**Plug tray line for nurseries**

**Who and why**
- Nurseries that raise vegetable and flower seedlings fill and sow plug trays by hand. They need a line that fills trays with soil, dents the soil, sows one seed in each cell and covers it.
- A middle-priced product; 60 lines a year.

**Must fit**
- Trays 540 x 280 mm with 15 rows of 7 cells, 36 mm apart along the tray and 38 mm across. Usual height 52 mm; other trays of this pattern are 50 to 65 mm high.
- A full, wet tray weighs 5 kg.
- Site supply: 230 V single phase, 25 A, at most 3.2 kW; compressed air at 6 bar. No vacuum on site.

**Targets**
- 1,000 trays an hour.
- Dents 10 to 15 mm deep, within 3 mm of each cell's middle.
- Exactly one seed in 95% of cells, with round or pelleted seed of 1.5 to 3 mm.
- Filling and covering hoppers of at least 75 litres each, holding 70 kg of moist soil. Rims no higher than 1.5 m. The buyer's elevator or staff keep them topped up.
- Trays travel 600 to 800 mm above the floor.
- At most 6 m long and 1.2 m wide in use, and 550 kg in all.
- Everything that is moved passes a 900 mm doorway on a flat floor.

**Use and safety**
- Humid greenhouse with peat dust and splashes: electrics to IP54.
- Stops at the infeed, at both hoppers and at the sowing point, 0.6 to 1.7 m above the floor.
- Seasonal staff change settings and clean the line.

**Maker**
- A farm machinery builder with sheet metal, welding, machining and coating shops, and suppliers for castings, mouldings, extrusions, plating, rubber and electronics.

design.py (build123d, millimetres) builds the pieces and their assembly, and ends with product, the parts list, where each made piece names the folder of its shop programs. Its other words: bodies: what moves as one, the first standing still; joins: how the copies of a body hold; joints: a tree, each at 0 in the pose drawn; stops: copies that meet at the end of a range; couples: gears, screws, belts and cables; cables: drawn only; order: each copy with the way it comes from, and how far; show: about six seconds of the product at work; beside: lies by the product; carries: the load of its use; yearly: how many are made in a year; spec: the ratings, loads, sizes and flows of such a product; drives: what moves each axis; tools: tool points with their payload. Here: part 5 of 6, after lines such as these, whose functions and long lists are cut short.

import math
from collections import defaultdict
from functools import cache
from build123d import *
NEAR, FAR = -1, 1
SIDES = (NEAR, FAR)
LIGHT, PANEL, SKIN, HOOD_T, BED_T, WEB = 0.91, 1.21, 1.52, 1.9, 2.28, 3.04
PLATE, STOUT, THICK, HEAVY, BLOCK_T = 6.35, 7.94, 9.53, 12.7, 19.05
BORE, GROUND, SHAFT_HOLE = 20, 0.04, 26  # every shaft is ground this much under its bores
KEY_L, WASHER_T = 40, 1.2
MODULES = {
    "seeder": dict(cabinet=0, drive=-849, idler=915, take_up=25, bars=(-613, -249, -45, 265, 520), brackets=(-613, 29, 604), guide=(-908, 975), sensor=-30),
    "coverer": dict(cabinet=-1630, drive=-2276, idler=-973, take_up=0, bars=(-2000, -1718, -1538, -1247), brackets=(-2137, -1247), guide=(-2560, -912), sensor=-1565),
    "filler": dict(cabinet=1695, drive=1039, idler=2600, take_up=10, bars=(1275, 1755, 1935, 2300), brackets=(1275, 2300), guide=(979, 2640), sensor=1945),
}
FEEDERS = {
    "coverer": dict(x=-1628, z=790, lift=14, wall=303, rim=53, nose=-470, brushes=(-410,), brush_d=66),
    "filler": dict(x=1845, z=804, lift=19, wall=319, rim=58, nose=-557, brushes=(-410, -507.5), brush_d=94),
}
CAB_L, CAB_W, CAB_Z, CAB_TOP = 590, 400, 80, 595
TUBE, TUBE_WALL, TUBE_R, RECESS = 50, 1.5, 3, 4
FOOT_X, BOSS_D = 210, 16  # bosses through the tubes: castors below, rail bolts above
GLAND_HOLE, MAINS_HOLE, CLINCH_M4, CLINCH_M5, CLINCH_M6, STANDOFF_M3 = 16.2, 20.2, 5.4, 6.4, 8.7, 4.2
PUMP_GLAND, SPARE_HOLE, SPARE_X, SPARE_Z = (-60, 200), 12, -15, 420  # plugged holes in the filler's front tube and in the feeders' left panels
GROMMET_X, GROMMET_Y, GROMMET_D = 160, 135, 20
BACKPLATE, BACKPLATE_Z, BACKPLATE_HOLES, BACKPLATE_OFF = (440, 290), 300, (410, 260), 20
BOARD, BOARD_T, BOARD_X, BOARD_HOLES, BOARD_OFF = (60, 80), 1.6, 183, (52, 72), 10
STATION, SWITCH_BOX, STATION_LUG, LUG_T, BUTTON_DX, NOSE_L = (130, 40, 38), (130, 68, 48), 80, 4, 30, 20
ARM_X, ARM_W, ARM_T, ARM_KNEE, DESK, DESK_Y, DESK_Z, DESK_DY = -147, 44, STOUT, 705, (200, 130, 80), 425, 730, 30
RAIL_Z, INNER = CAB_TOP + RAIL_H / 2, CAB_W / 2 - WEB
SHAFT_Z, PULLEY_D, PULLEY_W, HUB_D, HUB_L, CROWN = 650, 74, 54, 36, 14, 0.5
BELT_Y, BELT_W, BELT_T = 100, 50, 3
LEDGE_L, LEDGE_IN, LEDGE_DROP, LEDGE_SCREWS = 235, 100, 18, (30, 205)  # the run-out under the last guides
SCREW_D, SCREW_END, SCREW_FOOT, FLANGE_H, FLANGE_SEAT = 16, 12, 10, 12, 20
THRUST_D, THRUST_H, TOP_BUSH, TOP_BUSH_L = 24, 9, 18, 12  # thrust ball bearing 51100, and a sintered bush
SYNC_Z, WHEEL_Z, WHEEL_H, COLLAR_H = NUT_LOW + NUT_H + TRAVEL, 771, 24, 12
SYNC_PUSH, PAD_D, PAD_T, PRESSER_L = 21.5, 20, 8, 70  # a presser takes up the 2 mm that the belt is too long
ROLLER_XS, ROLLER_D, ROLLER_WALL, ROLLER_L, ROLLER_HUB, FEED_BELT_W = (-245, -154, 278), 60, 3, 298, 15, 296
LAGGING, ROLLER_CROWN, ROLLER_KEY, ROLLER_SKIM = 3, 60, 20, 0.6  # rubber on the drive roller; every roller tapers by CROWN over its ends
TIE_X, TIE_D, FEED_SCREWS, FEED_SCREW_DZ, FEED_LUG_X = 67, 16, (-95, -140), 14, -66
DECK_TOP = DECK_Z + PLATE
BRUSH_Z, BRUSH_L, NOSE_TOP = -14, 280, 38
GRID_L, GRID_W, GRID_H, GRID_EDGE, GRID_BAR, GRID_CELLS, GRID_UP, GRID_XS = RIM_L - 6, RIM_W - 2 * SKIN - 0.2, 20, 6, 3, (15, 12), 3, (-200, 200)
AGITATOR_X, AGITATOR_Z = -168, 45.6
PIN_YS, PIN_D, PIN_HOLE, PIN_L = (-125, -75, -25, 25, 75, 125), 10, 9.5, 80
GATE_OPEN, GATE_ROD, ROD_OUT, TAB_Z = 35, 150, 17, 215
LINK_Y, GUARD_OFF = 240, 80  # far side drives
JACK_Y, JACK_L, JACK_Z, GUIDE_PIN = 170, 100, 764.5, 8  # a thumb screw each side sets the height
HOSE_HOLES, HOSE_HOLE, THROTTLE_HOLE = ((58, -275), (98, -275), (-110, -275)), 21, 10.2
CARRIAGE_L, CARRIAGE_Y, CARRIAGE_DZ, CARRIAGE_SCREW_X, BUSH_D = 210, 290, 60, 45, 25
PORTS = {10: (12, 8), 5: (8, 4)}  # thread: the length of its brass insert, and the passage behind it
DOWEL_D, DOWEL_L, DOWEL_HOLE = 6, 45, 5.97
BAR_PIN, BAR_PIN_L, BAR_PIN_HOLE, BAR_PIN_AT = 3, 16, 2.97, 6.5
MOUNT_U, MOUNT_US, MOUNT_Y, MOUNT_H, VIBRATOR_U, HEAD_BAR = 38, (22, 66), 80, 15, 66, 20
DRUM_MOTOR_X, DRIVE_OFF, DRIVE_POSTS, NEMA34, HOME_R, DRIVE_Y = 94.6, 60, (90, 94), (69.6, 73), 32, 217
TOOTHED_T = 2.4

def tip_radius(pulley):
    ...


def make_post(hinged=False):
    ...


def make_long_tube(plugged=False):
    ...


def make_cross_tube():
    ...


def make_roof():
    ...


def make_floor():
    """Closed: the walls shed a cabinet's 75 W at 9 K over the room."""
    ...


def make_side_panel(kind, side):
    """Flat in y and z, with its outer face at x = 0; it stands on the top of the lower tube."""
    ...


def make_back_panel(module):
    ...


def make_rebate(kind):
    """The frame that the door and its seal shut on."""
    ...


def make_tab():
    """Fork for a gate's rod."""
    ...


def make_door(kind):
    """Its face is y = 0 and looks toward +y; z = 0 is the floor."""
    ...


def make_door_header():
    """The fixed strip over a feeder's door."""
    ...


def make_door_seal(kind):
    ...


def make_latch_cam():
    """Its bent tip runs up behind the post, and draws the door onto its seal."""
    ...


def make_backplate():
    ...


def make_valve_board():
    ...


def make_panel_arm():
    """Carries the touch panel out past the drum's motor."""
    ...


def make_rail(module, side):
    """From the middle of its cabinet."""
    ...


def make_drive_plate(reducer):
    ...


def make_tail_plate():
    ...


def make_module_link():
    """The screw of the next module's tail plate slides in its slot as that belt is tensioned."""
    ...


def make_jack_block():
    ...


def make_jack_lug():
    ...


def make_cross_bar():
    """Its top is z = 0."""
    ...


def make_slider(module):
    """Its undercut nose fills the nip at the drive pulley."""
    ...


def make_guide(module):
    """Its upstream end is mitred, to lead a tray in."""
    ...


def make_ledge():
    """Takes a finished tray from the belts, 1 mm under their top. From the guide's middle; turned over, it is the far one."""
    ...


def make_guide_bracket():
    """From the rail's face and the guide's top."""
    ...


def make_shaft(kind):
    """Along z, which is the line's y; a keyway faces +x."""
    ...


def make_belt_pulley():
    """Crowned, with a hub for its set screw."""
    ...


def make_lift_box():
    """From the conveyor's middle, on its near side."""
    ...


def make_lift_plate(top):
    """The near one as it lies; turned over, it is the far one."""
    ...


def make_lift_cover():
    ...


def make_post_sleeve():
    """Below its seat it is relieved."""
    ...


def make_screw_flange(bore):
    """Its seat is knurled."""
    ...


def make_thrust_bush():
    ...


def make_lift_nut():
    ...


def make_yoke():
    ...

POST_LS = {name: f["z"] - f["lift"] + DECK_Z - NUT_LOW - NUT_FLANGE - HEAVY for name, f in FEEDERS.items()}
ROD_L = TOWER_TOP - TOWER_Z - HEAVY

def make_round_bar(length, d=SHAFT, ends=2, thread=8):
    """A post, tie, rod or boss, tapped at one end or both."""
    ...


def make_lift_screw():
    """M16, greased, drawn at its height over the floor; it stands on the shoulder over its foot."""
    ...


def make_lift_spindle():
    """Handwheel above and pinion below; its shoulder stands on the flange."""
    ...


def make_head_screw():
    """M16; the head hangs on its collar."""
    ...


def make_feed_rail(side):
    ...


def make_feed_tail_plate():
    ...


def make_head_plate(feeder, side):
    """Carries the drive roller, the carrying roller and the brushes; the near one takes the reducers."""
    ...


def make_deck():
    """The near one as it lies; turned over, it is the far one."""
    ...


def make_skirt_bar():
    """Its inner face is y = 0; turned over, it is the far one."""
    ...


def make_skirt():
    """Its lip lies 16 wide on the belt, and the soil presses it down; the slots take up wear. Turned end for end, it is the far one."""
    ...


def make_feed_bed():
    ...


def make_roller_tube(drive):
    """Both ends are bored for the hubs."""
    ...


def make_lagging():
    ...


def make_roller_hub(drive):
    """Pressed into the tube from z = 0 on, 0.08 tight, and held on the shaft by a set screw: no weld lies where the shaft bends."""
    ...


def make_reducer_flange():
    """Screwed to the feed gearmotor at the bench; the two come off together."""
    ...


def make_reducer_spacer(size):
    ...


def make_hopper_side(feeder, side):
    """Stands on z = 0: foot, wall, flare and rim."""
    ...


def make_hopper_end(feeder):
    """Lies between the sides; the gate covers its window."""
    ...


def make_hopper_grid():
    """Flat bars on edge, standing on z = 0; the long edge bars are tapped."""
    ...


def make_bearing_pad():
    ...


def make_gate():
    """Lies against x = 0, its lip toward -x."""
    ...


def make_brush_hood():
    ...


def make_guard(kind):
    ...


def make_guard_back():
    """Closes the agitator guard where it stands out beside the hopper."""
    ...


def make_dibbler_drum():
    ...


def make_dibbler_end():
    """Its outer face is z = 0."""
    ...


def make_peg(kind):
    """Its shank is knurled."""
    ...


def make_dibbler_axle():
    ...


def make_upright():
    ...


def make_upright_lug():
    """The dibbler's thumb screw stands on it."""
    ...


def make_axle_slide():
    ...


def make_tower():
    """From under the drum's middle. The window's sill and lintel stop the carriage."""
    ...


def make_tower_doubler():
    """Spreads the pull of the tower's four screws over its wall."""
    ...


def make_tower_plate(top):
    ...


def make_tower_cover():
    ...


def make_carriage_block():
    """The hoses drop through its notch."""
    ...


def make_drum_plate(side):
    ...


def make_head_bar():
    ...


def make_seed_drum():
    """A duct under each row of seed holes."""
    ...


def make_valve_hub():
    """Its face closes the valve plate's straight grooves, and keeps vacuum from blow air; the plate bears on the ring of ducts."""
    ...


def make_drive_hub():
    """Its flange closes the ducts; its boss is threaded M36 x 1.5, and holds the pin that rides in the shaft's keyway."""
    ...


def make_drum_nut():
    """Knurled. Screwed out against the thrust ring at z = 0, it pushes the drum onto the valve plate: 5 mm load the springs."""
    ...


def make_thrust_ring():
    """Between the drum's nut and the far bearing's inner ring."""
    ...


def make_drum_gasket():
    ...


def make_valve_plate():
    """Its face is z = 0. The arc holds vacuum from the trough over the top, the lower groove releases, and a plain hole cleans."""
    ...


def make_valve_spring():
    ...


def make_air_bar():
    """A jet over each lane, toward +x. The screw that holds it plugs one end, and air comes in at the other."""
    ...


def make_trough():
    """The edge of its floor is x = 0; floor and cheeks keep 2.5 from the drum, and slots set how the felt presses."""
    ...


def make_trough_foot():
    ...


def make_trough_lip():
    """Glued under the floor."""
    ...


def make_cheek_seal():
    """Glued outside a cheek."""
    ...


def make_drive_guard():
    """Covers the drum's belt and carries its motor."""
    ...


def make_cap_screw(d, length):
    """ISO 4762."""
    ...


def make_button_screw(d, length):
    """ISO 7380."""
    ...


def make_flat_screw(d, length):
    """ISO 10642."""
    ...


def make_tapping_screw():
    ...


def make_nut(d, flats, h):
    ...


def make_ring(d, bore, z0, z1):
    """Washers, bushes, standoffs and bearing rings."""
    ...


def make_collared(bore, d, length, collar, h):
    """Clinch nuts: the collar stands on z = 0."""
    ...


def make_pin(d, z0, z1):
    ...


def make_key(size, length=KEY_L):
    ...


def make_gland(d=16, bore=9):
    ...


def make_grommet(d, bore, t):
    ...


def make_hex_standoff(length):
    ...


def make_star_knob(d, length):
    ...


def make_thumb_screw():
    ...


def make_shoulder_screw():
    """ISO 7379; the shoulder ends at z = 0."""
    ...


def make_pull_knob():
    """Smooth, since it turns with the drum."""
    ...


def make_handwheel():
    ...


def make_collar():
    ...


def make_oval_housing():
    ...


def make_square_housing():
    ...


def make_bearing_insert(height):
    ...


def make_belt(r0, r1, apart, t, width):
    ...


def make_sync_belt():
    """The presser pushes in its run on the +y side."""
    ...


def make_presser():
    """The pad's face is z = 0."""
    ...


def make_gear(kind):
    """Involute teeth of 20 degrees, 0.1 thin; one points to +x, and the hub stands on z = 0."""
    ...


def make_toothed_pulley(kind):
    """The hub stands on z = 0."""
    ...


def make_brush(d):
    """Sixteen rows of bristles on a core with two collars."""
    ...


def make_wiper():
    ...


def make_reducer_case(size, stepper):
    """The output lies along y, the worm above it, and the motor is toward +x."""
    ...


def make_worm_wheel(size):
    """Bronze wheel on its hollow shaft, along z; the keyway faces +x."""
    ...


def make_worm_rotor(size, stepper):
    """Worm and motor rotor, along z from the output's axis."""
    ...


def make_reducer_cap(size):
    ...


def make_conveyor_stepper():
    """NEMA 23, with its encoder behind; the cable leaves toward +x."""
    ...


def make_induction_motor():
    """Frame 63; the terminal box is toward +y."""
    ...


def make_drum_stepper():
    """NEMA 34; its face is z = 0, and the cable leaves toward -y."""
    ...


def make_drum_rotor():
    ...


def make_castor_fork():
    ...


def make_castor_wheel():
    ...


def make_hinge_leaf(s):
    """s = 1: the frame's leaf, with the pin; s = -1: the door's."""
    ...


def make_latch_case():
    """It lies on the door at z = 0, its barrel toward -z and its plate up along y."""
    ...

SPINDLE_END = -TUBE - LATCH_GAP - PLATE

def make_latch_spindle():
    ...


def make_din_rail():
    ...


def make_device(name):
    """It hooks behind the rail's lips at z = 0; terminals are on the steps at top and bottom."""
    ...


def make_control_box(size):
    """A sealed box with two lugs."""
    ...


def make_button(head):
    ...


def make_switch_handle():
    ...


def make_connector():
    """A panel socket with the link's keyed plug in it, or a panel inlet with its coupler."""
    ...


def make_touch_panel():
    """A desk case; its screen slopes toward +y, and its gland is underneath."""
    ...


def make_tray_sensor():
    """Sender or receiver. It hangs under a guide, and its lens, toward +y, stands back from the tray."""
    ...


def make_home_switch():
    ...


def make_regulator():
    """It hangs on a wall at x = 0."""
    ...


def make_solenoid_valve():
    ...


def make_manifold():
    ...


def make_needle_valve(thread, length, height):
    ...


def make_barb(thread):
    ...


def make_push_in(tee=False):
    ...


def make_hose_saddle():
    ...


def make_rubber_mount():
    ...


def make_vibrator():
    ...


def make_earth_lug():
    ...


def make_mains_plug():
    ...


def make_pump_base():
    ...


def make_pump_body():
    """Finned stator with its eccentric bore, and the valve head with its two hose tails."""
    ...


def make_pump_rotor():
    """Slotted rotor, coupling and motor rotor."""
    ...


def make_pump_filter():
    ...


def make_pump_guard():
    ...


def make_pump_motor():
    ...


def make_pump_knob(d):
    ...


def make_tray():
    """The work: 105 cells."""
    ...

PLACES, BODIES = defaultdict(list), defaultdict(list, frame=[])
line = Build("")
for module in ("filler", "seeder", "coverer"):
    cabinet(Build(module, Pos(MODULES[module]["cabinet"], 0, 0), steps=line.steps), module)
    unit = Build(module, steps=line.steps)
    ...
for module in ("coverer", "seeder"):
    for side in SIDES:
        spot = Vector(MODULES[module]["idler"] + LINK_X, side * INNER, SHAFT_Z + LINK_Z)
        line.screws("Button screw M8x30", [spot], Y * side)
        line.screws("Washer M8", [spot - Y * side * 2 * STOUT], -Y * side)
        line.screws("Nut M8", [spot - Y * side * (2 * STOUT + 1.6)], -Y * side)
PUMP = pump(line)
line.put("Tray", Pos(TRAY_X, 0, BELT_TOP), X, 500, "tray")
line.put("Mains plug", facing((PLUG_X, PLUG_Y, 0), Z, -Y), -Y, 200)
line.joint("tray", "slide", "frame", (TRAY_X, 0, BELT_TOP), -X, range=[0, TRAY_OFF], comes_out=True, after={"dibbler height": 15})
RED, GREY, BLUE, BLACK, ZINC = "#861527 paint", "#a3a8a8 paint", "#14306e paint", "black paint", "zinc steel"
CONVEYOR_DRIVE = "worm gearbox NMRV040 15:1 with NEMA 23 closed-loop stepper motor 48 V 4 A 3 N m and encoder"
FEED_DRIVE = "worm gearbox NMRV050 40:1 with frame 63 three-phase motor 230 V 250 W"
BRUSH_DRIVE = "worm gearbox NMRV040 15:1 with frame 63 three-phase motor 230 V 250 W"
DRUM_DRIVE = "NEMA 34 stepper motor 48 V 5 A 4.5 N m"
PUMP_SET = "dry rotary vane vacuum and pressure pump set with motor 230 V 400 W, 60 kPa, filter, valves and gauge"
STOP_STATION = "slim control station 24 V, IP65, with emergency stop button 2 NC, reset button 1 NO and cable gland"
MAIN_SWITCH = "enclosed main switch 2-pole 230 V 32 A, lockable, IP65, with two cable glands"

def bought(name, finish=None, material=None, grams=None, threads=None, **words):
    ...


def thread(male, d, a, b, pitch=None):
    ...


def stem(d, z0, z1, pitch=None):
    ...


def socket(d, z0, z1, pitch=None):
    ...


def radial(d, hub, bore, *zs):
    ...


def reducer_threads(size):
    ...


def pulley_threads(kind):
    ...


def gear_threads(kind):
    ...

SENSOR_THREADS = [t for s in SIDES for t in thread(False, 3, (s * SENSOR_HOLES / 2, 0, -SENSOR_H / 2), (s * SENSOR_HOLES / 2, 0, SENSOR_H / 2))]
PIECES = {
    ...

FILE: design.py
    "Conveyor worm": bought(CONVEYOR_DRIVE, "steel", "steel", 550),
    "Conveyor motor": bought(CONVEYOR_DRIVE, BLACK, "aluminium", 1250),
    "Conveyor reducer cap": bought(CONVEYOR_DRIVE, "#b3302c plastic", "ABS", 30),
    "Feed reducer": bought(FEED_DRIVE, BLUE, "aluminium", 2200, reducer_threads(50)),
    "Feed worm wheel": bought(FEED_DRIVE, "bronze", "bronze", 950),
    "Feed worm": bought(FEED_DRIVE, "steel", "steel", 1200),
    "Feed motor": bought(FEED_DRIVE, BLUE, "aluminium", 3300),
    "Feed reducer cap": bought(FEED_DRIVE, "#b3302c plastic", "ABS", 30),
    "Brush reducer": bought(BRUSH_DRIVE, BLUE, "aluminium", 1500, reducer_threads(40)),
    "Brush worm wheel": bought(BRUSH_DRIVE, "bronze", "bronze", 550),
    "Brush worm": bought(BRUSH_DRIVE, "steel", "steel", 1150),
    "Brush motor": bought(BRUSH_DRIVE, BLUE, "aluminium", 3300),
    "Brush reducer cap": bought(BRUSH_DRIVE, "#b3302c plastic", "ABS", 30),
    "Drum motor": bought(DRUM_DRIVE, BLACK, "steel", 1600),
    "Drum motor rotor": bought(DRUM_DRIVE, "steel", "steel", 700),
    "Pump base": bought(PUMP_SET, "#8a8372 paint", "steel", 3000),
    "Pump body": bought(PUMP_SET, "#6f6655 paint", "cast iron", 8500),
    "Pump filter": bought(PUMP_SET, "#7c776a paint", "aluminium", 900),
    "Pump guard": bought(PUMP_SET, "#a0957f paint", "steel", 400),
    "Pump motor": bought(PUMP_SET, BLACK, "aluminium", 7500),
    "Pump rotor": bought(PUMP_SET, "steel", "steel", 4200),
    "Pump valve cap": bought(PUMP_SET, "black plastic", "ABS", 120),
    "Pump knob": bought(PUMP_SET, "black plastic", "ABS", 30),
    "Pump relief knob": bought(PUMP_SET, "black plastic", "ABS", 5),
    "Pump gauge": bought(PUMP_SET, "#b9b9b9 paint", "steel", 90),
    "Oval bearing housing": bought("flange bearing unit UFL004, bore 20, sealed", "#3d4540 paint", "zinc", 130),
    "Oval bearing insert": bought("flange bearing unit UFL004, bore 20, sealed", "steel", "steel", 60, radial(5, 28, BORE, 23)),
    "Square bearing housing": bought("flange bearing unit UCF204, bore 20, sealed", "#3d4540 paint", "cast iron", 480),
    "Square bearing insert": bought("flange bearing unit UCF204, bore 20, sealed", "steel", "steel", 110, radial(5, 28, BORE, 29)),
    "Dibbler bearing inner ring": bought("BEARING 6004"),
    "Dibbler bearing outer ring": bought("BEARING 6004"),
    "Thrust bearing shaft washer": bought("thrust ball bearing 51100, 10 x 24 x 9, stainless, greased", "steel", "steel", 7),
    "Thrust bearing housing washer": bought("thrust ball bearing 51100, 10 x 24 x 9, stainless, greased", "steel", "steel", 13),
    "Rod bush": bought("sintered bronze bush 20 x 25 x 20", "bronze", "bronze", 24),
    "Screw bush": bought("sintered bronze bush 12 x 18 x 12", "bronze", "bronze", 11),
    "Seeder belt": bought("laced PVC conveyor belt 50 x 3, 3760 long", "#2c4a42 rubber", "rubber", 660),
    "Coverer belt": bought("laced PVC conveyor belt 50 x 3, 2840 long", "#2c4a42 rubber", "rubber", 500),
    "Filler belt": bought("laced PVC conveyor belt 50 x 3, 3355 long", "#2c4a42 rubber", "rubber", 590),
    "Feed belt": bought("laced textured PVC conveyor belt 296 x 3, 1235 long", "#5f7c80 rubber", "rubber", 1280),
    "Sync belt": bought("toothed belt HTD 1050-5M-9", "black rubber", "rubber", 36),
    "Agitator belt": bought("toothed belt HTD 435-5M-15", "black rubber", "rubber", 25),
    "Brush belt": bought("toothed belt HTD 355-5M-15", "black rubber", "rubber", 20),
    "Drum belt": bought("toothed belt HTD 400-5M-15", "black rubber", "rubber", 23),
    "Sync pulley": bought("toothed pulley HTD 5M, 22 teeth, bore 16", "aluminium", "aluminium", 40, pulley_threads("sync")),
    "Link pulley": bought("toothed pulley HTD 5M, 32 teeth, bore 20", "aluminium", "aluminium", 100, pulley_threads("link")),
    "Drum pulley": bought("toothed pulley HTD 5M, 60 teeth, bore 20, with a 10 mm hole", "aluminium", "aluminium", 350, pulley_threads("drum")),
    "Motor pulley": bought("toothed pulley HTD 5M, 20 teeth, bore 14", "aluminium", "aluminium", 40, pulley_threads("motor")),
    "Belt presser": bought("thrust screw M6 x 70 with acetal pad 20", ZINC, "steel", 16, stem(6, -PAD_T, -PAD_T - PRESSER_L)),
    "Lift gear": bought("spur gear module 1, 57 teeth, bore 16", "steel", "steel", 220, gear_threads("gear")),
    "Lift pinion": bought("spur gear module 1, 19 teeth, bore 10", "steel", "steel", 27, gear_threads("pinion")),
    "Coverer brush": bought("nylon roller brush 66 x 280, bore 20", "black plastic", "PA6", 600, radial(6, HUB_D, BORE, *(s * (BRUSH_L + HUB_L) / 2 for s in SIDES))),
    "Filler brush": bought("nylon roller brush 94 x 280, bore 20", "black plastic", "PA6", 750, radial(6, HUB_D, BORE, *(s * (BRUSH_L + HUB_L) / 2 for s in SIDES))),
    "Wiper brush": bought("nylon strip brush 260", "black plastic", "PA6", 60),
    "Skirt": bought("NR rubber skirt profile, L 26 x 18, 510 long, with three punched slots", "black rubber", "rubber", 85),
    "Roller lagging": bought("crowned rubber roller sleeve 54 x 60 x 298", "black rubber", "rubber", 170),
    "Hopper grid": bought("galvanised steel grating 614 x 487 x 20, bars 3 thick, openings 37 x 37, edge bars 6 thick with four M6 threads", ZINC, "steel", 8100,
                          [t for s in SIDES for x in GRID_XS for t in thread(False, 6, (x, s * GRID_W / 2, GRID_H / 2), (x, s * (GRID_W / 2 - GRID_EDGE), GRID_H / 2))]),
    "Castor fork": bought("levelling swivel castor 55, stem M10, 150 kg", ZINC, "steel", 480, stem(10, CAB_Z, CAB_Z + 15)),
    "Castor wheel": bought("levelling swivel castor 55, stem M10, 150 kg", "#77776f plastic", "PA6", 60),
    "Hinge frame leaf": bought("cabinet hinge 43 x 56", "#b0b3b0 paint", "zinc", 35),
    "Hinge door leaf": bought("cabinet hinge 43 x 56", "#b0b3b0 paint", "zinc", 35),
    "Door seal": bought("self-adhesive EPDM foam door seal 12 x 15, joined to a frame 476 x 354", "black rubber", "foam", 40),
    "Seeder door seal": bought("self-adhesive EPDM foam door seal 12 x 15, joined to a frame 476 x 400", "black rubber", "foam", 42),
    "Latch case": bought("quarter-turn cabinet lock with detent", "chrome", "zinc", 130, stem(22, 0, -16, 1.5)),
    "Latch spindle": bought("quarter-turn cabinet lock with detent", "blackened steel", "zinc", 40, socket(5, SPINDLE_END, SPINDLE_END + 12)),
    "Lock nut M22": bought("lock nut M22 x 1.5", ZINC, "steel", 10, socket(22, 0, 5, 1.5)),
    "Handwheel": bought("handwheel 60, bore 12", "aluminium", "aluminium", 80, radial(5, 24, SCREW_END, 6)),
    "Shaft collar": bought("shaft collar DIN 705 A 16", ZINC, "steel", 35, radial(6, 28, SCREW_D, COLLAR_H / 2)),
    "Gate knob": bought("star knob 32, stud M6 x 10", "black plastic", "PA6", 16, stem(6, 0, -10)),
    "Dibbler knob": bought("star knob 43, stud M8 x 20", "black plastic", "PA6", 33, stem(8, 0, -20)),
    "Dibbler jack screw": bought("knurled thumb screw M6 x 100", "stainless steel", "steel", 45, stem(6, 0, -JACK_L)),
    "Shoulder screw": bought("shoulder screw ISO 7379 8 x 8, M6", "blackened steel", "steel", 11, stem(6, 0, -11)),
    "Shaft knob": bought("mushroom knob 32, stud M8 x 12", "black plastic", "PA6", 20, stem(8, 0, -12)),
    "Gate rod": bought("ROD M6x150", ZINC),
    "Agitator pin": bought("soft polyurethane round cord 10 x 80, 90 Shore A", "#3f8a4a rubber", "TPE", 8),
    "Valve dowel": bought("ISO2338 6x45"),
    "Drive pin": bought("ISO2338 6x10"),
    "Bar pin": bought("ISO2338 3x16"),
    "Key 6x6": bought("parallel key DIN 6885 A 6 x 6 x 40", "steel", "steel", 11),
    "Key 8x7": bought("parallel key DIN 6885 A 8 x 7 x 40", "steel", "steel", 17),
    "Roller key": bought("parallel key DIN 6885 A 8 x 7 x 20", "steel", "steel", 8),
    "Washer M5": bought("large washer ISO 7093 M5", ZINC, "steel", 1.5),
    "Washer M8": bought("ISO7089 M8", ZINC),
    "Lock nut M10": bought("lock nut M10 x 1", "chrome", "brass", 3, socket(10, 0, 3, 1)),
    "Insert M10": bought("INSERT M10x12"),
    "Insert M5": bought("INSERT M5x8"),
    "Clinch nut M4": bought("CLINCH M4"),
    "Clinch nut M5": bought("CLINCH M5"),
    "Clinch nut M6": bought("CLINCH M6"),
    "Standoff M6x20": bought("STANDOFF M6x20"),
    "Standoff M3x10": bought("STANDOFF M3x10"),
    "Hex standoff M6x80": bought("hexagon standoff M6 x 80, male and female", ZINC, "steel", 52, stem(6, 0, -6) + socket(6, GUARD_OFF, GUARD_OFF - 14)),
    "Hex standoff M6x60": bought("hexagon standoff M6 x 60, male and female", ZINC, "steel", 39, stem(6, 0, -6) + socket(6, DRIVE_OFF, DRIVE_OFF - 14)),
    "Hex standoff M6x18": bought("hexagon standoff M6 x 18, male and female", ZINC, "steel", 11, stem(6, 0, -6) + socket(6, LEDGE_DROP, LEDGE_DROP - 14)),
    "Nut M8": bought("ISO4032 M8", ZINC),
    "Nut M5": bought("ISO4032 M5", ZINC),
    "Earth stud": bought("STUD M5x12"),
    "Header stud": bought("STUD M5x20"),
    "Earth lug": bought("crimped ring terminal M5, 2.5 mm2, for the earth wire", "brass", "copper", 1),
    "Mains plug": bought("mains plug 230 V 25 A with earth", "black plastic", "PVC", 80),
    "Nut M6": bought("ISO4032 M6", ZINC),
    "Thin nut M6": bought("ISO4035 M6", ZINC),
    "Tapping screw 4.2x9.5": bought("TAPPING 4.2x9.5", ZINC),
    "Gland": bought("GLAND M16", "black plastic"),
    "Gland nut": bought("ISO4035 M16x1.5"),
    "Mains gland": bought("cable gland M20 x 1.5", "black plastic", "PA6", 12, stem(20, 0, -8, 1.5)),
    "Mains gland nut": bought("lock nut M20 x 1.5", "black plastic", "PA6", 3, socket(20, 0, 6, 1.5)),
    "Grommet": bought("rubber sealing grommet 20, for a 4 mm cable", "black rubber", "rubber", 2),
    "Blind grommet": bought("blind rubber grommet 12, for 1.2 mm sheet", "black rubber", "rubber", 1),
    "Tube plug": bought("blind rubber grommet 12, for 1.5 mm sheet", "black rubber", "rubber", 1),
    "Hose grommet": bought("long rubber grommet 21 x 16", "black rubber", "rubber", 4),
    "DIN rail": bought("DIN rail 35 x 7.5, 340 long", ZINC, "steel", 115),
    "Isolator": bought(MAIN_SWITCH, "#d5d5d0 plastic", "PC-ABS V0", 330),
    "Isolator handle": bought(MAIN_SWITCH, "#c0281e plastic", "PC", 25),
    "Earth leakage breaker": bought("DIN rail RCBO 230 V 25 A 30 mA", "#d5d5d0 plastic", "PC-ABS V0", 220),
    "Breaker": bought("DIN rail circuit breaker 2-pole 230 V 10 A", "#d5d5d0 plastic", "PC-ABS V0", 220),
    "Contactor": bought("DIN rail contactor 230 V 32 A, coil 24 V, with mirror contact", "#d5d5d0 plastic", "PC-ABS V0", 380),
    "Pump starter": bought("DIN rail motor starter 230 V, coil 24 V, with breaker and overload release 2.5 to 4 A", "#d5d5d0 plastic", "PC-ABS V0", 450),
    "Safety relay": bought("DIN rail emergency stop safety relay 24 V", "#d5d5d0 plastic", "PC-ABS V0", 190),
    "PLC": bought("DIN rail PLC 24 V, 16 inputs, 14 outputs, 4 pulse axes, RS-485", "#2d3033 plastic", "PC-ABS V0", 450),
    "Terminal strip": bought("DIN rail terminal strip 20 ways 4 mm2 on two levels, with earth terminals to the rail", "#d5d5d0 plastic", "PC-ABS V0", 150),
    "Signal strip": bought("DIN rail terminal strip 54 ways 1.5 mm2 on three levels, 24 V, with screen clamps", "#d5d5d0 plastic", "PC-ABS V0", 270),
    "Control supply": bought("DIN rail power supply 230 V to 24 V 120 W", "#d5d5d0 plastic", "PC-ABS V0", 600),
    "Stepper supply": bought("DIN rail power supply 230 V to 48 V 480 W", "#d5d5d0 plastic", "PC-ABS V0", 1000),
    "Stepper driver": bought("DIN rail stepper driver 48 V 6 A with encoder input", "#2d3033 plastic", "PC-ABS V0", 300),
    "Inverter": bought("DIN rail inverter 230 V 400 W, three-phase output, RS-485", "#2d3033 plastic", "PC-ABS V0", 750),
    "Stop station": bought(STOP_STATION, "#d9b310 plastic", "PC", 120),
    "Stop button": bought(STOP_STATION, "#c0281e plastic", "PC", 70),
    "Start button": bought(STOP_STATION, "green plastic", "PC", 45),
    "Touch panel": bought("touch panel 7 inch 24 V 7 W in a desk case, IP65", "#202428 plastic", "PC-ABS", 850, [t for s in SIDES for t in thread(False, 6, (0, s * DESK_DY, 0), (0, s * DESK_DY, 14))]),
    "Power connector": bought("keyed panel socket M22 with plug, 3 poles, 230 V 16 A, IP67", "black plastic", "PA6", 55, stem(22, 0, -10, 1.5)),
    "Power inlet": bought("keyed panel inlet M22 with pins, and cable coupler with shrouded sockets, 3 poles, 230 V 16 A, IP67", "black plastic", "PA6", 55, stem(22, 0, -10, 1.5)),
    "Signal connector": bought("keyed panel socket M22 with plug, 19 poles, 24 V, screened, IP67", "chrome", "zinc", 80, stem(22, 0, -10, 1.5)),
    "Tray sensor": bought("through-beam photoelectric sensor 24 V, receiver, IP67", "black plastic", "PBT-GF30", 20, SENSOR_THREADS),
    "Light sender": bought("through-beam photoelectric sensor 24 V, sender, IP67", "black plastic", "PBT-GF30", 20, SENSOR_THREADS),
    "Home switch": bought("inductive proximity switch M8 x 1, 24 V, range 3 mm on all metals", "steel", "brass", 18, stem(8, 0, -4.5, 1)),
    "Filter regulator": bought("air filter regulator G1/4, 10 bar, with gauge and coupler", "#24272c paint", "aluminium", 420),
    "Solenoid valve": bought("3/2 solenoid air valve 24 V 3 W, normally closed", "aluminium", "aluminium", 140),
    "Air manifold": bought("push-in air manifold, 6 mm in, one 6 mm and three 4 mm out", "black plastic", "PBT-GF30", 35),
    "Throttle": bought("air throttle valve M10 x 1", "chrome", "brass", 35, stem(10, 0, -7, 1)),
    "Bleed valve": bought("vacuum bleed valve M12", "white plastic", "brass", 70, stem(12, 0, -16)),
    "Hose tail M10": bought("hose tail M10 for 10 mm hose", "brass", "brass", 18, stem(10, 0, -10)),
    "Hose tail M5": bought("hose tail M5 for 4 mm hose", "brass", "brass", 5, stem(5, 0, -5)),
    "Push-in fitting": bought("push-in fitting M6 for 4 mm tube", "chrome", "brass", 6, stem(6, 0, -6)),
    "Push-in tee": bought("push-in swivel run tee M6 for 4 mm tube", "chrome", "brass", 11, stem(6, 0, -6)),
    "Hose saddle": bought("hose saddle with M5 thread", "black plastic", "PA6", 4, socket(5, 0, 12)),
    "Rubber mount": bought("rubber buffer 20 x 15, M5 male and female", "black rubber", "steel", 14, stem(5, 0, -10) + socket(5, MOUNT_H, MOUNT_H - 8)),
    "Vibrator": bought("pneumatic turbine vibrator, 2 to 6 bar", "aluminium", "aluminium", 60, socket(5, 0, -9)),
    "Tray": bought("plug tray 540 x 280, 105 cells", "black plastic", "PS", 160, prop=True),
    "Button screw M3x6": bought("ISO7380 M3x6", "zinc steel"),
    "Button screw M4x12": bought("ISO7380 M4x12", "zinc steel"),
    "Button screw M5x6": bought("ISO7380 M5x6", "zinc steel"),
    "Button screw M5x8": bought("ISO7380 M5x8", "zinc steel"),
    "Button screw M5x10": bought("ISO7380 M5x10", "zinc steel"),
    "Button screw M5x12": bought("ISO7380 M5x12", "zinc steel"),
    "Button screw M6x8": bought("ISO7380 M6x8", "zinc steel"),
    "Button screw M6x10": bought("ISO7380 M6x10", "zinc steel"),
    "Button screw M6x12": bought("ISO7380 M6x12", "zinc steel"),
    "Button screw M6x16": bought("ISO7380 M6x16", "zinc steel"),
    "Button screw M6x20": bought("ISO7380 M6x20", "zinc steel"),
    "Button screw M6x25": bought("ISO7380 M6x25", "zinc steel"),
    "Button screw M8x12": bought("ISO7380 M8x12", "zinc steel"),
    "Button screw M8x16": bought("ISO7380 M8x16", "zinc steel"),
    "Button screw M8x20": bought("ISO7380 M8x20", "zinc steel"),
    "Button screw M8x25": bought("ISO7380 M8x25", "zinc steel"),
    "Button screw M8x30": bought("ISO7380 M8x30", "zinc steel"),
    "Cap screw M3x30": bought("ISO4762 M3x30", "zinc steel"),
    "Cap screw M4x30": bought("ISO4762 M4x30", "zinc steel"),
    "Cap screw M5x16": bought("ISO4762 M5x16", "zinc steel"),
    "Cap screw M5x20": bought("ISO4762 M5x20", "zinc steel"),
    "Cap screw M6x16": bought("ISO4762 M6x16", "zinc steel"),
    "Cap screw M8x16": bought("ISO4762 M8x16", "zinc steel"),
    "Cap screw M8x20": bought("ISO4762 M8x20", "zinc steel"),
    "Cap screw M8x25": bought("ISO4762 M8x25", "zinc steel"),
    "Cap screw M8x50": bought("ISO4762 M8x50", "zinc steel"),
    "Cap screw M10x20": bought("ISO4762 M10x20", "zinc steel"),
    "Cap screw M10x25": bought("ISO4762 M10x25", "zinc steel"),
    "Flat screw M5x20": bought("ISO10642 M5x20", "zinc steel"),
    "Flat screw M8x25": bought("ISO10642 M8x25", "zinc steel"),
    "Flat screw M8x60": bought("ISO10642 M8x60", "zinc steel"),
    "Hex bolt M6x70": bought("ISO4017 M6x70", "zinc steel"),
    "Hex bolt M8x60": bought("ISO4017 M8x60", "zinc steel"),
    "Hex bolt M8x80": bought("ISO4017 M8x80", "zinc steel"),
    "Set screw M4x4": bought("ISO4026 M4x4"),
    "Set screw M5x5": bought("ISO4026 M5x5"),
    "Set screw M5x6": bought("ISO4026 M5x6"),
    "Set screw M5x8": bought("ISO4026 M5x8"),
    "Set screw M6x6": bought("ISO4026 M6x6"),
    "Set screw M6x8": bought("ISO4026 M6x8"),
    "Set screw M6x12": bought("ISO4026 M6x12"),
    "Set screw M8x8": bought("ISO4026 M8x8"),
}

if __name__ == "__main__":
    assembly = Compound(children=[
        *[at * make_post() for at in PLACES["Post"]],  # Post
        *[at * make_post(True) for at in PLACES["Hinge post"]],  # Hinge post
        *[at * make_long_tube() for at in PLACES["Long tube"]],  # Long tube
        *[at * make_long_tube(True) for at in PLACES["Front tube"]],  # Front tube
        *[at * make_cross_tube() for at in PLACES["Cross tube"]],  # Cross tube
        *[at * make_round_bar(TUBE, BOSS_D, 1, 10) for at in PLACES["Frame boss"]],  # Frame boss
        *[at * make_roof() for at in PLACES["Roof"]],  # Roof
        *[at * make_floor() for at in PLACES["Floor"]],  # Floor
        *[at * make_side_panel("feeder", NEAR) for at in PLACES["Left panel"]],  # Left panel
        *[at * make_side_panel("feeder", FAR) for at in PLACES["Right panel"]],  # Right panel
        *[at * make_side_panel("seeder", NEAR) for at in PLACES["Seeder left panel"]],  # Seeder left panel
        *[at * make_side_panel("seeder", FAR) for at in PLACES["Seeder right panel"]],  # Seeder right panel
        *[at * make_back_panel("coverer") for at in PLACES["Back panel"]],  # Back panel
        *[at * make_back_panel("filler") for at in PLACES["Filler back panel"]],  # Filler back panel
        *[at * make_back_panel("seeder") for at in PLACES["Seeder back panel"]],  # Seeder back panel
        *[at * make_rebate("feeder") for at in PLACES["Rebate"]],  # Rebate
        *[at * make_rebate("seeder") for at in PLACES["Seeder rebate"]],  # Seeder rebate
        *[at * make_tab() for at in PLACES["Rod guide"]],  # Rod guide
        *[at * make_door("feeder") for at in PLACES["Door"]],  # Door
        *[at * make_door("seeder") for at in PLACES["Seeder door"]],  # Seeder door
        *[at * make_door_header() for at in PLACES["Door header"]],  # Door header
        *[at * make_latch_cam() for at in PLACES["Latch cam"]],  # Latch cam
        *[at * make_backplate() for at in PLACES["Backplate"]],  # Backplate
        *[at * make_valve_board() for at in PLACES["Valve board"]],  # Valve board
        *[at * make_panel_arm() for at in PLACES["Panel arm"]],  # Panel arm
        *[at * make_rail("seeder", NEAR) for at in PLACES["Seeder near rail"]],  # Seeder near rail
        *[at * make_rail("seeder", FAR) for at in PLACES["Seeder far rail"]],  # Seeder far rail
        *[at * make_slider("seeder") for at in PLACES["Seeder slider"]],  # Seeder slider
        *[at * make_guide("seeder") for at in PLACES["Seeder guide"]],  # Seeder guide
        *[at * make_rail("coverer", NEAR) for at in PLACES["Coverer near rail"]],  # Coverer near rail
        *[at * make_rail("coverer", FAR) for at in PLACES["Coverer far rail"]],  # Coverer far rail
        *[at * make_slider("coverer") for at in PLACES["Coverer slider"]],  # Coverer slider
        *[at * make_guide("coverer") for at in PLACES["Coverer guide"]],  # Coverer guide
        *[at * make_rail("filler", NEAR) for at in PLACES["Filler near rail"]],  # Filler near rail
        *[at * make_rail("filler", FAR) for at in PLACES["Filler far rail"]],  # Filler far rail
        *[at * make_slider("filler") for at in PLACES["Filler slider"]],  # Filler slider
        *[at * make_guide("filler") for at in PLACES["Filler guide"]],  # Filler guide
        *[at * make_drive_plate(True) for at in PLACES["Reducer plate"]],  # Reducer plate
        *[at * make_drive_plate(False) for at in PLACES["Bearing plate"]],  # Bearing plate
        *[at * make_tail_plate() for at in PLACES["Tail plate"]],  # Tail plate
        *[at * make_module_link() for at in PLACES["Module link"]],  # Module link
        *[at * make_jack_block() for at in PLACES["Jack block"]],  # Jack block
        *[at * make_jack_lug() for at in PLACES["Jack lug"]],  # Jack lug
        *[at * make_cross_bar() for at in PLACES["Cross bar"]],  # Cross bar
        *[at * make_guide_bracket() for at in PLACES["Guide bracket"]],  # Guide bracket
        *[at * make_ledge() for at in PLACES["Run-out ledge"]],  # Run-out ledge
        *[at * make_round_bar(2 * (INNER - STOUT), BORE) for at in PLACES["Nip bar"]],  # Nip bar
        *[at * make_shaft("idler") for at in PLACES["Idler shaft"]],  # Idler shaft
        *[at * make_shaft("conveyor") for at in PLACES["Conveyor shaft"]],  # Conveyor shaft
        *[at * make_shaft("feed") for at in PLACES["Feed shaft"]],  # Feed shaft
        *[at * make_shaft("coverer brush") for at in PLACES["Coverer brush shaft"]],  # Coverer brush shaft
        *[at * make_shaft("filler brush") for at in PLACES["Filler brush shaft"]],  # Filler brush shaft
        *[at * make_shaft("second brush") for at in PLACES["Second brush shaft"]],  # Second brush shaft
        *[at * make_shaft("agitator") for at in PLACES["Agitator shaft"]],  # Agitator shaft
        *[at * make_shaft("drum") for at in PLACES["Drum shaft"]],  # Drum shaft
        *[at * make_belt_pulley() for at in PLACES["Belt pulley"]],  # Belt pulley
        *[at * make_lift_box() for at in PLACES["Lift box"]],  # Lift box
        *[at * make_lift_plate(True) for at in PLACES["Lift top plate"]],  # Lift top plate
        *[at * make_lift_plate(False) for at in PLACES["Lift bottom plate"]],  # Lift bottom plate
        *[at * make_lift_cover() for at in PLACES["Lift cover"]],  # Lift cover
        *[at * make_post_sleeve() for at in PLACES["Post sleeve"]],  # Post sleeve
        *[at * make_screw_flange(SCREW_D) for at in PLACES["Screw flange"]],  # Screw flange
        *[at * make_screw_flange(SCREW_END) for at in PLACES["Spindle flange"]],  # Spindle flange
        *[at * make_thrust_bush() for at in PLACES["Thrust bush"]],  # Thrust bush
        *[at * make_lift_nut() for at in PLACES["Lift nut"]],  # Lift nut
        *[at * make_yoke() for at in PLACES["Yoke"]],  # Yoke
        *[at * make_round_bar(POST_LS["filler"]) for at in PLACES["Lift post"]],  # Lift post
        *[at * make_round_bar(POST_LS["coverer"]) for at in PLACES["Coverer lift post"]],  # Coverer lift post
        *[at * make_round_bar(ROD_L, ends=1) for at in PLACES["Guide rod"]],  # Guide rod
        *[at * make_round_bar(2 * INNER, TIE_D) for at in PLACES["Tie bar"]],  # Tie bar
        *[at * make_lift_screw() for at in PLACES["Lift screw"]],  # Lift screw
        *[at * make_lift_spindle() for at in PLACES["Lift spindle"]],  # Lift spindle
        *[at * make_head_screw() for at in PLACES["Head screw"]],  # Head screw
        *[at * make_feed_rail(NEAR) for at in PLACES["Feeder near rail"]],  # Feeder near rail
        *[at * make_feed_rail(FAR) for at in PLACES["Feeder far rail"]],  # Feeder far rail
        *[at * make_feed_tail_plate() for at in PLACES["Feeder tail plate"]],  # Feeder tail plate
        *[at * make_head_plate("coverer", NEAR) for at in PLACES["Coverer near head plate"]],  # Coverer near head plate
        *[at * make_hopper_side("coverer", NEAR) for at in PLACES["Coverer hopper near side"]],  # Coverer hopper near side
        *[at * make_head_plate("coverer", FAR) for at in PLACES["Coverer far head plate"]],  # Coverer far head plate
        *[at * make_hopper_side("coverer", FAR) for at in PLACES["Coverer hopper far side"]],  # Coverer hopper far side
        *[at * make_hopper_end("coverer") for at in PLACES["Coverer hopper end"]],  # Coverer hopper end
        *[at * make_head_plate("filler", NEAR) for at in PLACES["Filler near head plate"]],  # Filler near head plate
        *[at * make_hopper_side("filler", NEAR) for at in PLACES["Filler hopper near side"]],  # Filler hopper near side
        *[at * make_head_plate("filler", FAR) for at in PLACES["Filler far head plate"]],  # Filler far head plate
        *[at * make_hopper_side("filler", FAR) for at in PLACES["Filler hopper far side"]],  # Filler hopper far side
        *[at * make_hopper_end("filler") for at in PLACES["Filler hopper end"]],  # Filler hopper end
        *[at * make_deck() for at in PLACES["Deck"]],  # Deck
        *[at * make_skirt_bar() for at in PLACES["Skirt bar"]],  # Skirt bar
        *[at * make_feed_bed() for at in PLACES["Feed bed"]],  # Feed bed
        *[at * make_roller_tube(False) for at in PLACES["Roller tube"]],  # Roller tube
        *[at * make_roller_tube(True) for at in PLACES["Drive roller tube"]],  # Drive roller tube
        *[at * make_roller_hub(False) for at in PLACES["Roller hub"]],  # Roller hub
        *[at * make_roller_hub(True) for at in PLACES["Drive roller hub"]],  # Drive roller hub
        *[at * make_reducer_spacer(50) for at in PLACES["Feed reducer spacer"]],  # Feed reducer spacer
        *[at * make_reducer_flange() for at in PLACES["Feed reducer flange"]],  # Feed reducer flange
        *[at * make_reducer_spacer(40) for at in PLACES["Brush reducer spacer"]],  # Brush reducer spacer
        *[at * make_bearing_pad() for at in PLACES["Bearing pad"]],  # Bearing pad
        *[at * make_gate() for at in PLACES["Gate"]],  # Gate
        *[at * make_brush_hood() for at in PLACES["Brush hood"]],  # Brush hood
        *[at * make_guard("agitator") for at in PLACES["Agitator guard"]],  # Agitator guard
        *[at * make_guard_back() for at in PLACES["Guard back"]],  # Guard back
        *[at * make_guard("brush") for at in PLACES["Brush guard"]],  # Brush guard
        *[at * make_dibbler_drum() for at in PLACES["Dibbler drum"]],  # Dibbler drum
        *[at * make_dibbler_end() for at in PLACES["Dibbler end"]],  # Dibbler end
        *[at * make_peg("Peg") for at in PLACES["Peg"]],  # Peg
        *[at * make_peg("Drive peg") for at in PLACES["Drive peg"]],  # Drive peg
        *[at * make_dibbler_axle() for at in PLACES["Dibbler axle"]],  # Dibbler axle
        *[at * make_upright() for at in PLACES["Upright"]],  # Upright
        *[at * make_upright_lug() for at in PLACES["Upright lug"]],  # Upright lug
        *[at * make_axle_slide() for at in PLACES["Axle slide"]],  # Axle slide
        *[at * make_tower() for at in PLACES["Tower"]],  # Tower
        *[at * make_tower_plate(True) for at in PLACES["Tower top plate"]],  # Tower top plate
        *[at * make_tower_plate(False) for at in PLACES["Tower bottom plate"]],  # Tower bottom plate
        *[at * make_tower_doubler() for at in PLACES["Tower doubler"]],  # Tower doubler
        *[at * make_tower_cover() for at in PLACES["Tower cover"]],  # Tower cover
        *[at * make_carriage_block() for at in PLACES["Carriage block"]],  # Carriage block
        *[at * make_drum_plate(NEAR) for at in PLACES["Near drum plate"]],  # Near drum plate
        *[at * make_drum_plate(FAR) for at in PLACES["Far drum plate"]],  # Far drum plate
        *[at * make_head_bar() for at in PLACES["Head bar"]],  # Head bar
        *[at * make_seed_drum() for at in PLACES["Seed drum"]],  # Seed drum
        *[at * make_valve_hub() for at in PLACES["Valve hub"]],  # Valve hub
        *[at * make_drive_hub() for at in PLACES["Drive hub"]],  # Drive hub
        *[at * make_drum_nut() for at in PLACES["Drum nut"]],  # Drum nut
        *[at * make_thrust_ring() for at in PLACES["Thrust ring"]],  # Thrust ring
        *[at * make_drum_gasket() for at in PLACES["Drum gasket"]],  # Drum gasket
        *[at * make_valve_plate() for at in PLACES["Valve plate"]],  # Valve plate
        *[at * make_valve_spring() for at in PLACES["Valve spring"]],  # Valve spring
        *[at * make_air_bar() for at in PLACES["Air bar"]],  # Air bar
        *[at * make_trough() for at in PLACES["Trough"]],  # Trough
        *[at * make_trough_foot() for at in PLACES["Trough foot"]],  # Trough foot
        *[at * make_trough_lip() for at in PLACES["Trough lip"]],  # Trough lip
        *[at * make_cheek_seal() for at in PLACES["Cheek seal"]],  # Cheek seal
        *[at * make_drive_guard() for at in PLACES["Drive guard"]],  # Drive guard
        *[at * make_reducer_case(40, True) for at in PLACES["Conveyor reducer"]],  # Conveyor reducer
        *[at * make_worm_wheel(40) for at in PLACES["Conveyor worm wheel"]],  # Conveyor worm wheel
        *[at * make_worm_rotor(40, True) for at in PLACES["Conveyor worm"]],  # Conveyor worm
        *[at * make_conveyor_stepper() for at in PLACES["Conveyor motor"]],  # Conveyor motor

        *[at * make_reducer_cap(40) for at in PLACES["Conveyor reducer cap"]],  # Conveyor reducer cap
        *[at * make_reducer_case(50, False) for at in PLACES["Feed reducer"]],  # Feed reducer
        *[at * make_worm_wheel(50) for at in PLACES["Feed worm wheel"]],  # Feed worm wheel
        *[at * make_worm_rotor(50, False) for at in PLACES["Feed worm"]],  # Feed worm
        *[at * make_induction_motor() for at in PLACES["Feed motor"]],  # Feed motor
        *[at * make_reducer_cap(50) for at in PLACES["Feed reducer cap"]],  # Feed reducer cap
        *[at * make_reducer_case(40, False) for at in PLACES["Brush reducer"]],  # Brush reducer
        *[at * make_worm_wheel(40) for at in PLACES["Brush worm wheel"]],  # Brush worm wheel
        *[at * make_worm_rotor(40, False) for at in PLACES["Brush worm"]],  # Brush worm
        *[at * make_induction_motor() for at in PLACES["Brush motor"]],  # Brush motor
        *[at * make_reducer_cap(40) for at in PLACES["Brush reducer cap"]],  # Brush reducer cap
        *[at * make_drum_stepper() for at in PLACES["Drum motor"]],  # Drum motor
        *[at * make_drum_rotor() for at in PLACES["Drum motor rotor"]],  # Drum motor rotor
        *[at * make_pump_base() for at in PLACES["Pump base"]],  # Pump base
        *[at * make_pump_body() for at in PLACES["Pump body"]],  # Pump body
        *[at * make_pump_filter() for at in PLACES["Pump filter"]],  # Pump filter
        *[at * make_pump_guard() for at in PLACES["Pump guard"]],  # Pump guard
        *[at * make_pump_motor() for at in PLACES["Pump motor"]],  # Pump motor
        *[at * make_pump_rotor() for at in PLACES["Pump rotor"]],  # Pump rotor
        *[at * make_pump_knob(84) for at in PLACES["Pump valve cap"]],  # Pump valve cap
        *[at * make_pump_knob(46) for at in PLACES["Pump knob"]],  # Pump knob
        *[at * make_pump_knob(24) for at in PLACES["Pump relief knob"]],  # Pump relief knob
        *[at * make_pump_knob(52) for at in PLACES["Pump gauge"]],  # Pump gauge
        *[at * make_oval_housing() for at in PLACES["Oval bearing housing"]],  # Oval bearing housing
        *[at * make_bearing_insert(27) for at in PLACES["Oval bearing insert"]],  # Oval bearing insert
        *[at * make_square_housing() for at in PLACES["Square bearing housing"]],  # Square bearing housing
        *[at * make_bearing_insert(33) for at in PLACES["Square bearing insert"]],  # Square bearing insert
        *[at * make_ring(27, 20, 0, 12) for at in PLACES["Dibbler bearing inner ring"]],  # Dibbler bearing inner ring
        *[at * make_ring(42, 27.6, 0, 12) for at in PLACES["Dibbler bearing outer ring"]],  # Dibbler bearing outer ring
        *[at * make_ring(THRUST_D, SCREW_FOOT, -2.5, 0) for at in PLACES["Thrust bearing shaft washer"]],  # Thrust bearing shaft washer
        *[at * make_ring(THRUST_D, SCREW_FOOT + 1, -THRUST_H, -2.5) for at in PLACES["Thrust bearing housing washer"]],  # Thrust bearing housing washer
        *[at * make_ring(BUSH_D + 0.03, BORE, -10, 10) for at in PLACES["Rod bush"]],  # Rod bush
        *[at * make_ring(TOP_BUSH + 0.04, SCREW_END, -TOP_BUSH_L, 0) for at in PLACES["Screw bush"]],  # Screw bush
        *[at * make_belt(PULLEY_D / 2, PULLEY_D / 2, MODULES["seeder"]["idler"] - MODULES["seeder"]["drive"], BELT_T, BELT_W) for at in PLACES["Seeder belt"]],  # Seeder belt
        *[at * make_belt(PULLEY_D / 2, PULLEY_D / 2, MODULES["coverer"]["idler"] - MODULES["coverer"]["drive"], BELT_T, BELT_W) for at in PLACES["Coverer belt"]],  # Coverer belt
        *[at * make_belt(PULLEY_D / 2, PULLEY_D / 2, MODULES["filler"]["idler"] - MODULES["filler"]["drive"], BELT_T, BELT_W) for at in PLACES["Filler belt"]],  # Filler belt
        *[at * make_belt(ROLLER_D / 2, ROLLER_D / 2, ROLLER_XS[2] - ROLLER_XS[0], BELT_T, FEED_BELT_W) for at in PLACES["Feed belt"]],  # Feed belt
        *[at * make_sync_belt() for at in PLACES["Sync belt"]],  # Sync belt
        *[at * make_belt(tip_radius("link"), tip_radius("link"), math.hypot(AGITATOR_X - ROLLER_XS[0], DECK_TOP + AGITATOR_Z), TOOTHED_T, 15) for at in PLACES["Agitator belt"]],  # Agitator belt
        *[at * make_belt(tip_radius("link"), tip_radius("link"), math.dist(*zip(FEEDERS["filler"]["brushes"])), TOOTHED_T, 15) for at in PLACES["Brush belt"]],  # Brush belt
        *[at * make_belt(tip_radius("drum"), tip_radius("motor"), DRUM_MOTOR_X, TOOTHED_T, 15) for at in PLACES["Drum belt"]],  # Drum belt
        *[at * make_toothed_pulley("sync") for at in PLACES["Sync pulley"]],  # Sync pulley
        *[at * make_toothed_pulley("link") for at in PLACES["Link pulley"]],  # Link pulley
        *[at * make_toothed_pulley("drum") for at in PLACES["Drum pulley"]],  # Drum pulley
        *[at * make_toothed_pulley("motor") for at in PLACES["Motor pulley"]],  # Motor pulley
        *[at * make_presser() for at in PLACES["Belt presser"]],  # Belt presser
        *[at * make_gear("gear") for at in PLACES["Lift gear"]],  # Lift gear
        *[at * make_gear("pinion") for at in PLACES["Lift pinion"]],  # Lift pinion
        *[at * make_brush(FEEDERS["coverer"]["brush_d"]) for at in PLACES["Coverer brush"]],  # Coverer brush
        *[at * make_brush(FEEDERS["filler"]["brush_d"]) for at in PLACES["Filler brush"]],  # Filler brush
        *[at * make_wiper() for at in PLACES["Wiper brush"]],  # Wiper brush
        *[at * make_skirt() for at in PLACES["Skirt"]],  # Skirt
        *[at * make_lagging() for at in PLACES["Roller lagging"]],  # Roller lagging
        *[at * make_hopper_grid() for at in PLACES["Hopper grid"]],  # Hopper grid
        *[at * make_castor_fork() for at in PLACES["Castor fork"]],  # Castor fork
        *[at * make_castor_wheel() for at in PLACES["Castor wheel"]],  # Castor wheel
        *[at * make_hinge_leaf(1) for at in PLACES["Hinge frame leaf"]],  # Hinge frame leaf
        *[at * make_hinge_leaf(-1) for at in PLACES["Hinge door leaf"]],  # Hinge door leaf
        *[at * make_door_seal("feeder") for at in PLACES["Door seal"]],  # Door seal
        *[at * make_door_seal("seeder") for at in PLACES["Seeder door seal"]],  # Seeder door seal
        *[at * make_latch_case() for at in PLACES["Latch case"]],  # Latch case
        *[at * make_latch_spindle() for at in PLACES["Latch spindle"]],  # Latch spindle
        *[at * make_nut(22, 27, 5) for at in PLACES["Lock nut M22"]],  # Lock nut M22
        *[at * make_handwheel() for at in PLACES["Handwheel"]],  # Handwheel
        *[at * make_collar() for at in PLACES["Shaft collar"]],  # Shaft collar
        *[at * make_star_knob(6, 10) for at in PLACES["Gate knob"]],  # Gate knob
        *[at * make_star_knob(8, 20) for at in PLACES["Dibbler knob"]],  # Dibbler knob
        *[at * make_thumb_screw() for at in PLACES["Dibbler jack screw"]],  # Dibbler jack screw
        *[at * make_shoulder_screw() for at in PLACES["Shoulder screw"]],  # Shoulder screw
        *[at * make_pull_knob() for at in PLACES["Shaft knob"]],  # Shaft knob
        *[at * make_pin(6, -GATE_ROD, 0) for at in PLACES["Gate rod"]],  # Gate rod
        *[at * make_pin(PIN_D, 0, PIN_L) for at in PLACES["Agitator pin"]],  # Agitator pin
        *[at * make_pin(DOWEL_D, 0, DOWEL_L) for at in PLACES["Valve dowel"]],  # Valve dowel
        *[at * make_pin(DOWEL_D, 0, 10) for at in PLACES["Drive pin"]],  # Drive pin
        *[at * make_pin(BAR_PIN, 0, BAR_PIN_L) for at in PLACES["Bar pin"]],  # Bar pin
        *[at * make_key(40) for at in PLACES["Key 6x6"]],  # Key 6x6
        *[at * make_key(50) for at in PLACES["Key 8x7"]],  # Key 8x7
        *[at * make_key(50, ROLLER_KEY) for at in PLACES["Roller key"]],  # Roller key
        *[at * make_ring(15, 5.3, 0, WASHER_T) for at in PLACES["Washer M5"]],  # Washer M5
        *[at * make_ring(16, 8.4, 0, 1.6) for at in PLACES["Washer M8"]],  # Washer M8
        *[at * make_nut(10, 14, 3) for at in PLACES["Lock nut M10"]],  # Lock nut M10
        *[at * make_ring(11, 10, -PORTS[10][0], 0) for at in PLACES["Insert M10"]],  # Insert M10
        *[at * make_ring(6, 5, -PORTS[5][0], 0) for at in PLACES["Insert M5"]],  # Insert M5
        *[at * make_collared(4, CLINCH_M4, 0.9, 7.9, 2) for at in PLACES["Clinch nut M4"]],  # Clinch nut M4
        *[at * make_collared(5, CLINCH_M5, 0.9, 8.7, 2) for at in PLACES["Clinch nut M5"]],  # Clinch nut M5
        *[at * make_collared(6, CLINCH_M6, 0.9, 11, 4) for at in PLACES["Clinch nut M6"]],  # Clinch nut M6
        *[at * make_ring(CLINCH_M6, 6, 0, BACKPLATE_OFF) for at in PLACES["Standoff M6x20"]],  # Standoff M6x20
        *[at * make_ring(STANDOFF_M3, 3, 0, BOARD_OFF) for at in PLACES["Standoff M3x10"]],  # Standoff M3x10
        *[at * make_hex_standoff(GUARD_OFF) for at in PLACES["Hex standoff M6x80"]],  # Hex standoff M6x80
        *[at * make_hex_standoff(DRIVE_OFF) for at in PLACES["Hex standoff M6x60"]],  # Hex standoff M6x60
        *[at * make_hex_standoff(LEDGE_DROP) for at in PLACES["Hex standoff M6x18"]],  # Hex standoff M6x18
        *[at * make_nut(8, 13, 6.8) for at in PLACES["Nut M8"]],  # Nut M8
        *[at * make_nut(5, 8, 4.7) for at in PLACES["Nut M5"]],  # Nut M5
        *[at * make_ring(5, 0, 0, 12) for at in PLACES["Earth stud"]],  # Earth stud
        *[at * make_ring(5, 0, 0, 20) for at in PLACES["Header stud"]],  # Header stud
        *[at * make_earth_lug() for at in PLACES["Earth lug"]],  # Earth lug
        *[at * make_mains_plug() for at in PLACES["Mains plug"]],  # Mains plug
        *[at * make_nut(6, 10, 5.2) for at in PLACES["Nut M6"]],  # Nut M6
        *[at * make_nut(6, 10, 3) for at in PLACES["Thin nut M6"]],  # Thin nut M6
        *[at * make_tapping_screw() for at in PLACES["Tapping screw 4.2x9.5"]],  # Tapping screw 4.2x9.5
        *[at * make_gland() for at in PLACES["Gland"]],  # Gland
        *[at * make_nut(16, 24, 8) for at in PLACES["Gland nut"]],  # Gland nut
        *[at * make_gland(20, 11) for at in PLACES["Mains gland"]],  # Mains gland
        *[at * make_nut(20, 26, 6) for at in PLACES["Mains gland nut"]],  # Mains gland nut
        *[at * make_grommet(GROMMET_D, 4, PANEL) for at in PLACES["Grommet"]],  # Grommet
        *[at * make_grommet(SPARE_HOLE, 0, PANEL) for at in PLACES["Blind grommet"]],  # Blind grommet
        *[at * make_grommet(SPARE_HOLE, 0, TUBE_WALL) for at in PLACES["Tube plug"]],  # Tube plug
        *[at * make_grommet(HOSE_HOLE, 16, HEAVY) for at in PLACES["Hose grommet"]],  # Hose grommet
        *[at * make_din_rail() for at in PLACES["DIN rail"]],  # DIN rail
        *[at * make_control_box(SWITCH_BOX) for at in PLACES["Isolator"]],  # Isolator
        *[at * make_switch_handle() for at in PLACES["Isolator handle"]],  # Isolator handle
        *[at * make_device("Earth leakage breaker") for at in PLACES["Earth leakage breaker"]],  # Earth leakage breaker
        *[at * make_device("Breaker") for at in PLACES["Breaker"]],  # Breaker
        *[at * make_device("Contactor") for at in PLACES["Contactor"]],  # Contactor
        *[at * make_device("Pump starter") for at in PLACES["Pump starter"]],  # Pump starter
        *[at * make_device("Safety relay") for at in PLACES["Safety relay"]],  # Safety relay
        *[at * make_device("PLC") for at in PLACES["PLC"]],  # PLC
        *[at * make_device("Terminal strip") for at in PLACES["Terminal strip"]],  # Terminal strip
        *[at * make_device("Signal strip") for at in PLACES["Signal strip"]],  # Signal strip
        *[at * make_device("Control supply") for at in PLACES["Control supply"]],  # Control supply
        *[at * make_device("Stepper supply") for at in PLACES["Stepper supply"]],  # Stepper supply
        *[at * make_device("Stepper driver") for at in PLACES["Stepper driver"]],  # Stepper driver
        *[at * make_device("Inverter") for at in PLACES["Inverter"]],  # Inverter
        *[at * make_control_box(STATION) for at in PLACES["Stop station"]],  # Stop station
        *[at * make_button(32) for at in PLACES["Stop button"]],  # Stop button
        *[at * make_button(26) for at in PLACES["Start button"]],  # Start button
        *[at * make_touch_panel() for at in PLACES["Touch panel"]],  # Touch panel
        *[at * make_connector() for at in PLACES["Power connector"]],  # Power connector
        *[at * make_connector() for at in PLACES["Power inlet"]],  # Power inlet
        *[at * make_connector() for at in PLACES["Signal connector"]],  # Signal connector
        *[at * make_tray_sensor() for at in PLACES["Tray sensor"]],  # Tray sensor
        *[at * make_tray_sensor() for at in PLACES["Light sender"]],  # Light sender
        *[at * make_home_switch() for at in PLACES["Home switch"]],  # Home switch
        *[at * make_regulator() for at in PLACES["Filter regulator"]],  # Filter regulator
        *[at * make_solenoid_valve() for at in PLACES["Solenoid valve"]],  # Solenoid valve
        *[at * make_manifold() for at in PLACES["Air manifold"]],  # Air manifold
        *[at * make_needle_valve(10, 7, 30) for at in PLACES["Throttle"]],  # Throttle
        *[at * make_needle_valve(12, 16, 54) for at in PLACES["Bleed valve"]],  # Bleed valve
        *[at * make_barb(10) for at in PLACES["Hose tail M10"]],  # Hose tail M10
        *[at * make_barb(5) for at in PLACES["Hose tail M5"]],  # Hose tail M5
        *[at * make_push_in() for at in PLACES["Push-in fitting"]],  # Push-in fitting
        *[at * make_push_in(True) for at in PLACES["Push-in tee"]],  # Push-in tee
        *[at * make_hose_saddle() for at in PLACES["Hose saddle"]],  # Hose saddle
        *[at * make_rubber_mount() for at in PLACES["Rubber mount"]],  # Rubber mount
        *[at * make_vibrator() for at in PLACES["Vibrator"]],  # Vibrator
        *[at * make_tray() for at in PLACES["Tray"]],  # Tray
        *[at * make_button_screw(3, 6) for at in PLACES["Button screw M3x6"]],  # Button screw M3x6
        *[at * make_button_screw(4, 12) for at in PLACES["Button screw M4x12"]],  # Button screw M4x12
        *[at * make_button_screw(5, 6) for at in PLACES["Button screw M5x6"]],  # Button screw M5x6
        *[at * make_button_screw(5, 8) for at in PLACES["Button screw M5x8"]],  # Button screw M5x8
        *[at * make_button_screw(5, 10) for at in PLACES["Button screw M5x10"]],  # Button screw M5x10
        *[at * make_button_screw(5, 12) for at in PLACES["Button screw M5x12"]],  # Button screw M5x12
        *[at * make_button_screw(6, 8) for at in PLACES["Button screw M6x8"]],  # Button screw M6x8
        *[at * make_button_screw(6, 10) for at in PLACES["Button screw M6x10"]],  # Button screw M6x10
        *[at * make_button_screw(6, 12) for at in PLACES["Button screw M6x12"]],  # Button screw M6x12
        *[at * make_button_screw(6, 16) for at in PLACES["Button screw M6x16"]],  # Button screw M6x16
        *[at * make_button_screw(6, 20) for at in PLACES["Button screw M6x20"]],  # Button screw M6x20
        *[at * make_button_screw(6, 25) for at in PLACES["Button screw M6x25"]],  # Button screw M6x25
        *[at * make_button_screw(8, 12) for at in PLACES["Button screw M8x12"]],  # Button screw M8x12
        *[at * make_button_screw(8, 16) for at in PLACES["Button screw M8x16"]],  # Button screw M8x16
        *[at * make_button_screw(8, 20) for at in PLACES["Button screw M8x20"]],  # Button screw M8x20
        *[at * make_button_screw(8, 25) for at in PLACES["Button screw M8x25"]],  # Button screw M8x25
        *[at * make_button_screw(8, 30) for at in PLACES["Button screw M8x30"]],  # Button screw M8x30
        *[at * make_cap_screw(3, 30) for at in PLACES["Cap screw M3x30"]],  # Cap screw M3x30
        *[at * make_cap_screw(4, 30) for at in PLACES["Cap screw M4x30"]],  # Cap screw M4x30
        *[at * make_cap_screw(5, 16) for at in PLACES["Cap screw M5x16"]],  # Cap screw M5x16
        *[at * make_cap_screw(5, 20) for at in PLACES["Cap screw M5x20"]],  # Cap screw M5x20
        *[at * make_cap_screw(6, 16) for at in PLACES["Cap screw M6x16"]],  # Cap screw M6x16
        *[at * make_cap_screw(8, 16) for at in PLACES["Cap screw M8x16"]],  # Cap screw M8x16
        *[at * make_cap_screw(8, 20) for at in PLACES["Cap screw M8x20"]],  # Cap screw M8x20
        *[at * make_cap_screw(8, 25) for at in PLACES["Cap screw M8x25"]],  # Cap screw M8x25
        *[at * make_cap_screw(8, 50) for at in PLACES["Cap screw M8x50"]],  # Cap screw M8x50
        *[at * make_cap_screw(10, 20) for at in PLACES["Cap screw M10x20"]],  # Cap screw M10x20
        *[at * make_cap_screw(10, 25) for at in PLACES["Cap screw M10x25"]],  # Cap screw M10x25
        *[at * make_flat_screw(5, 20) for at in PLACES["Flat screw M5x20"]],  # Flat screw M5x20
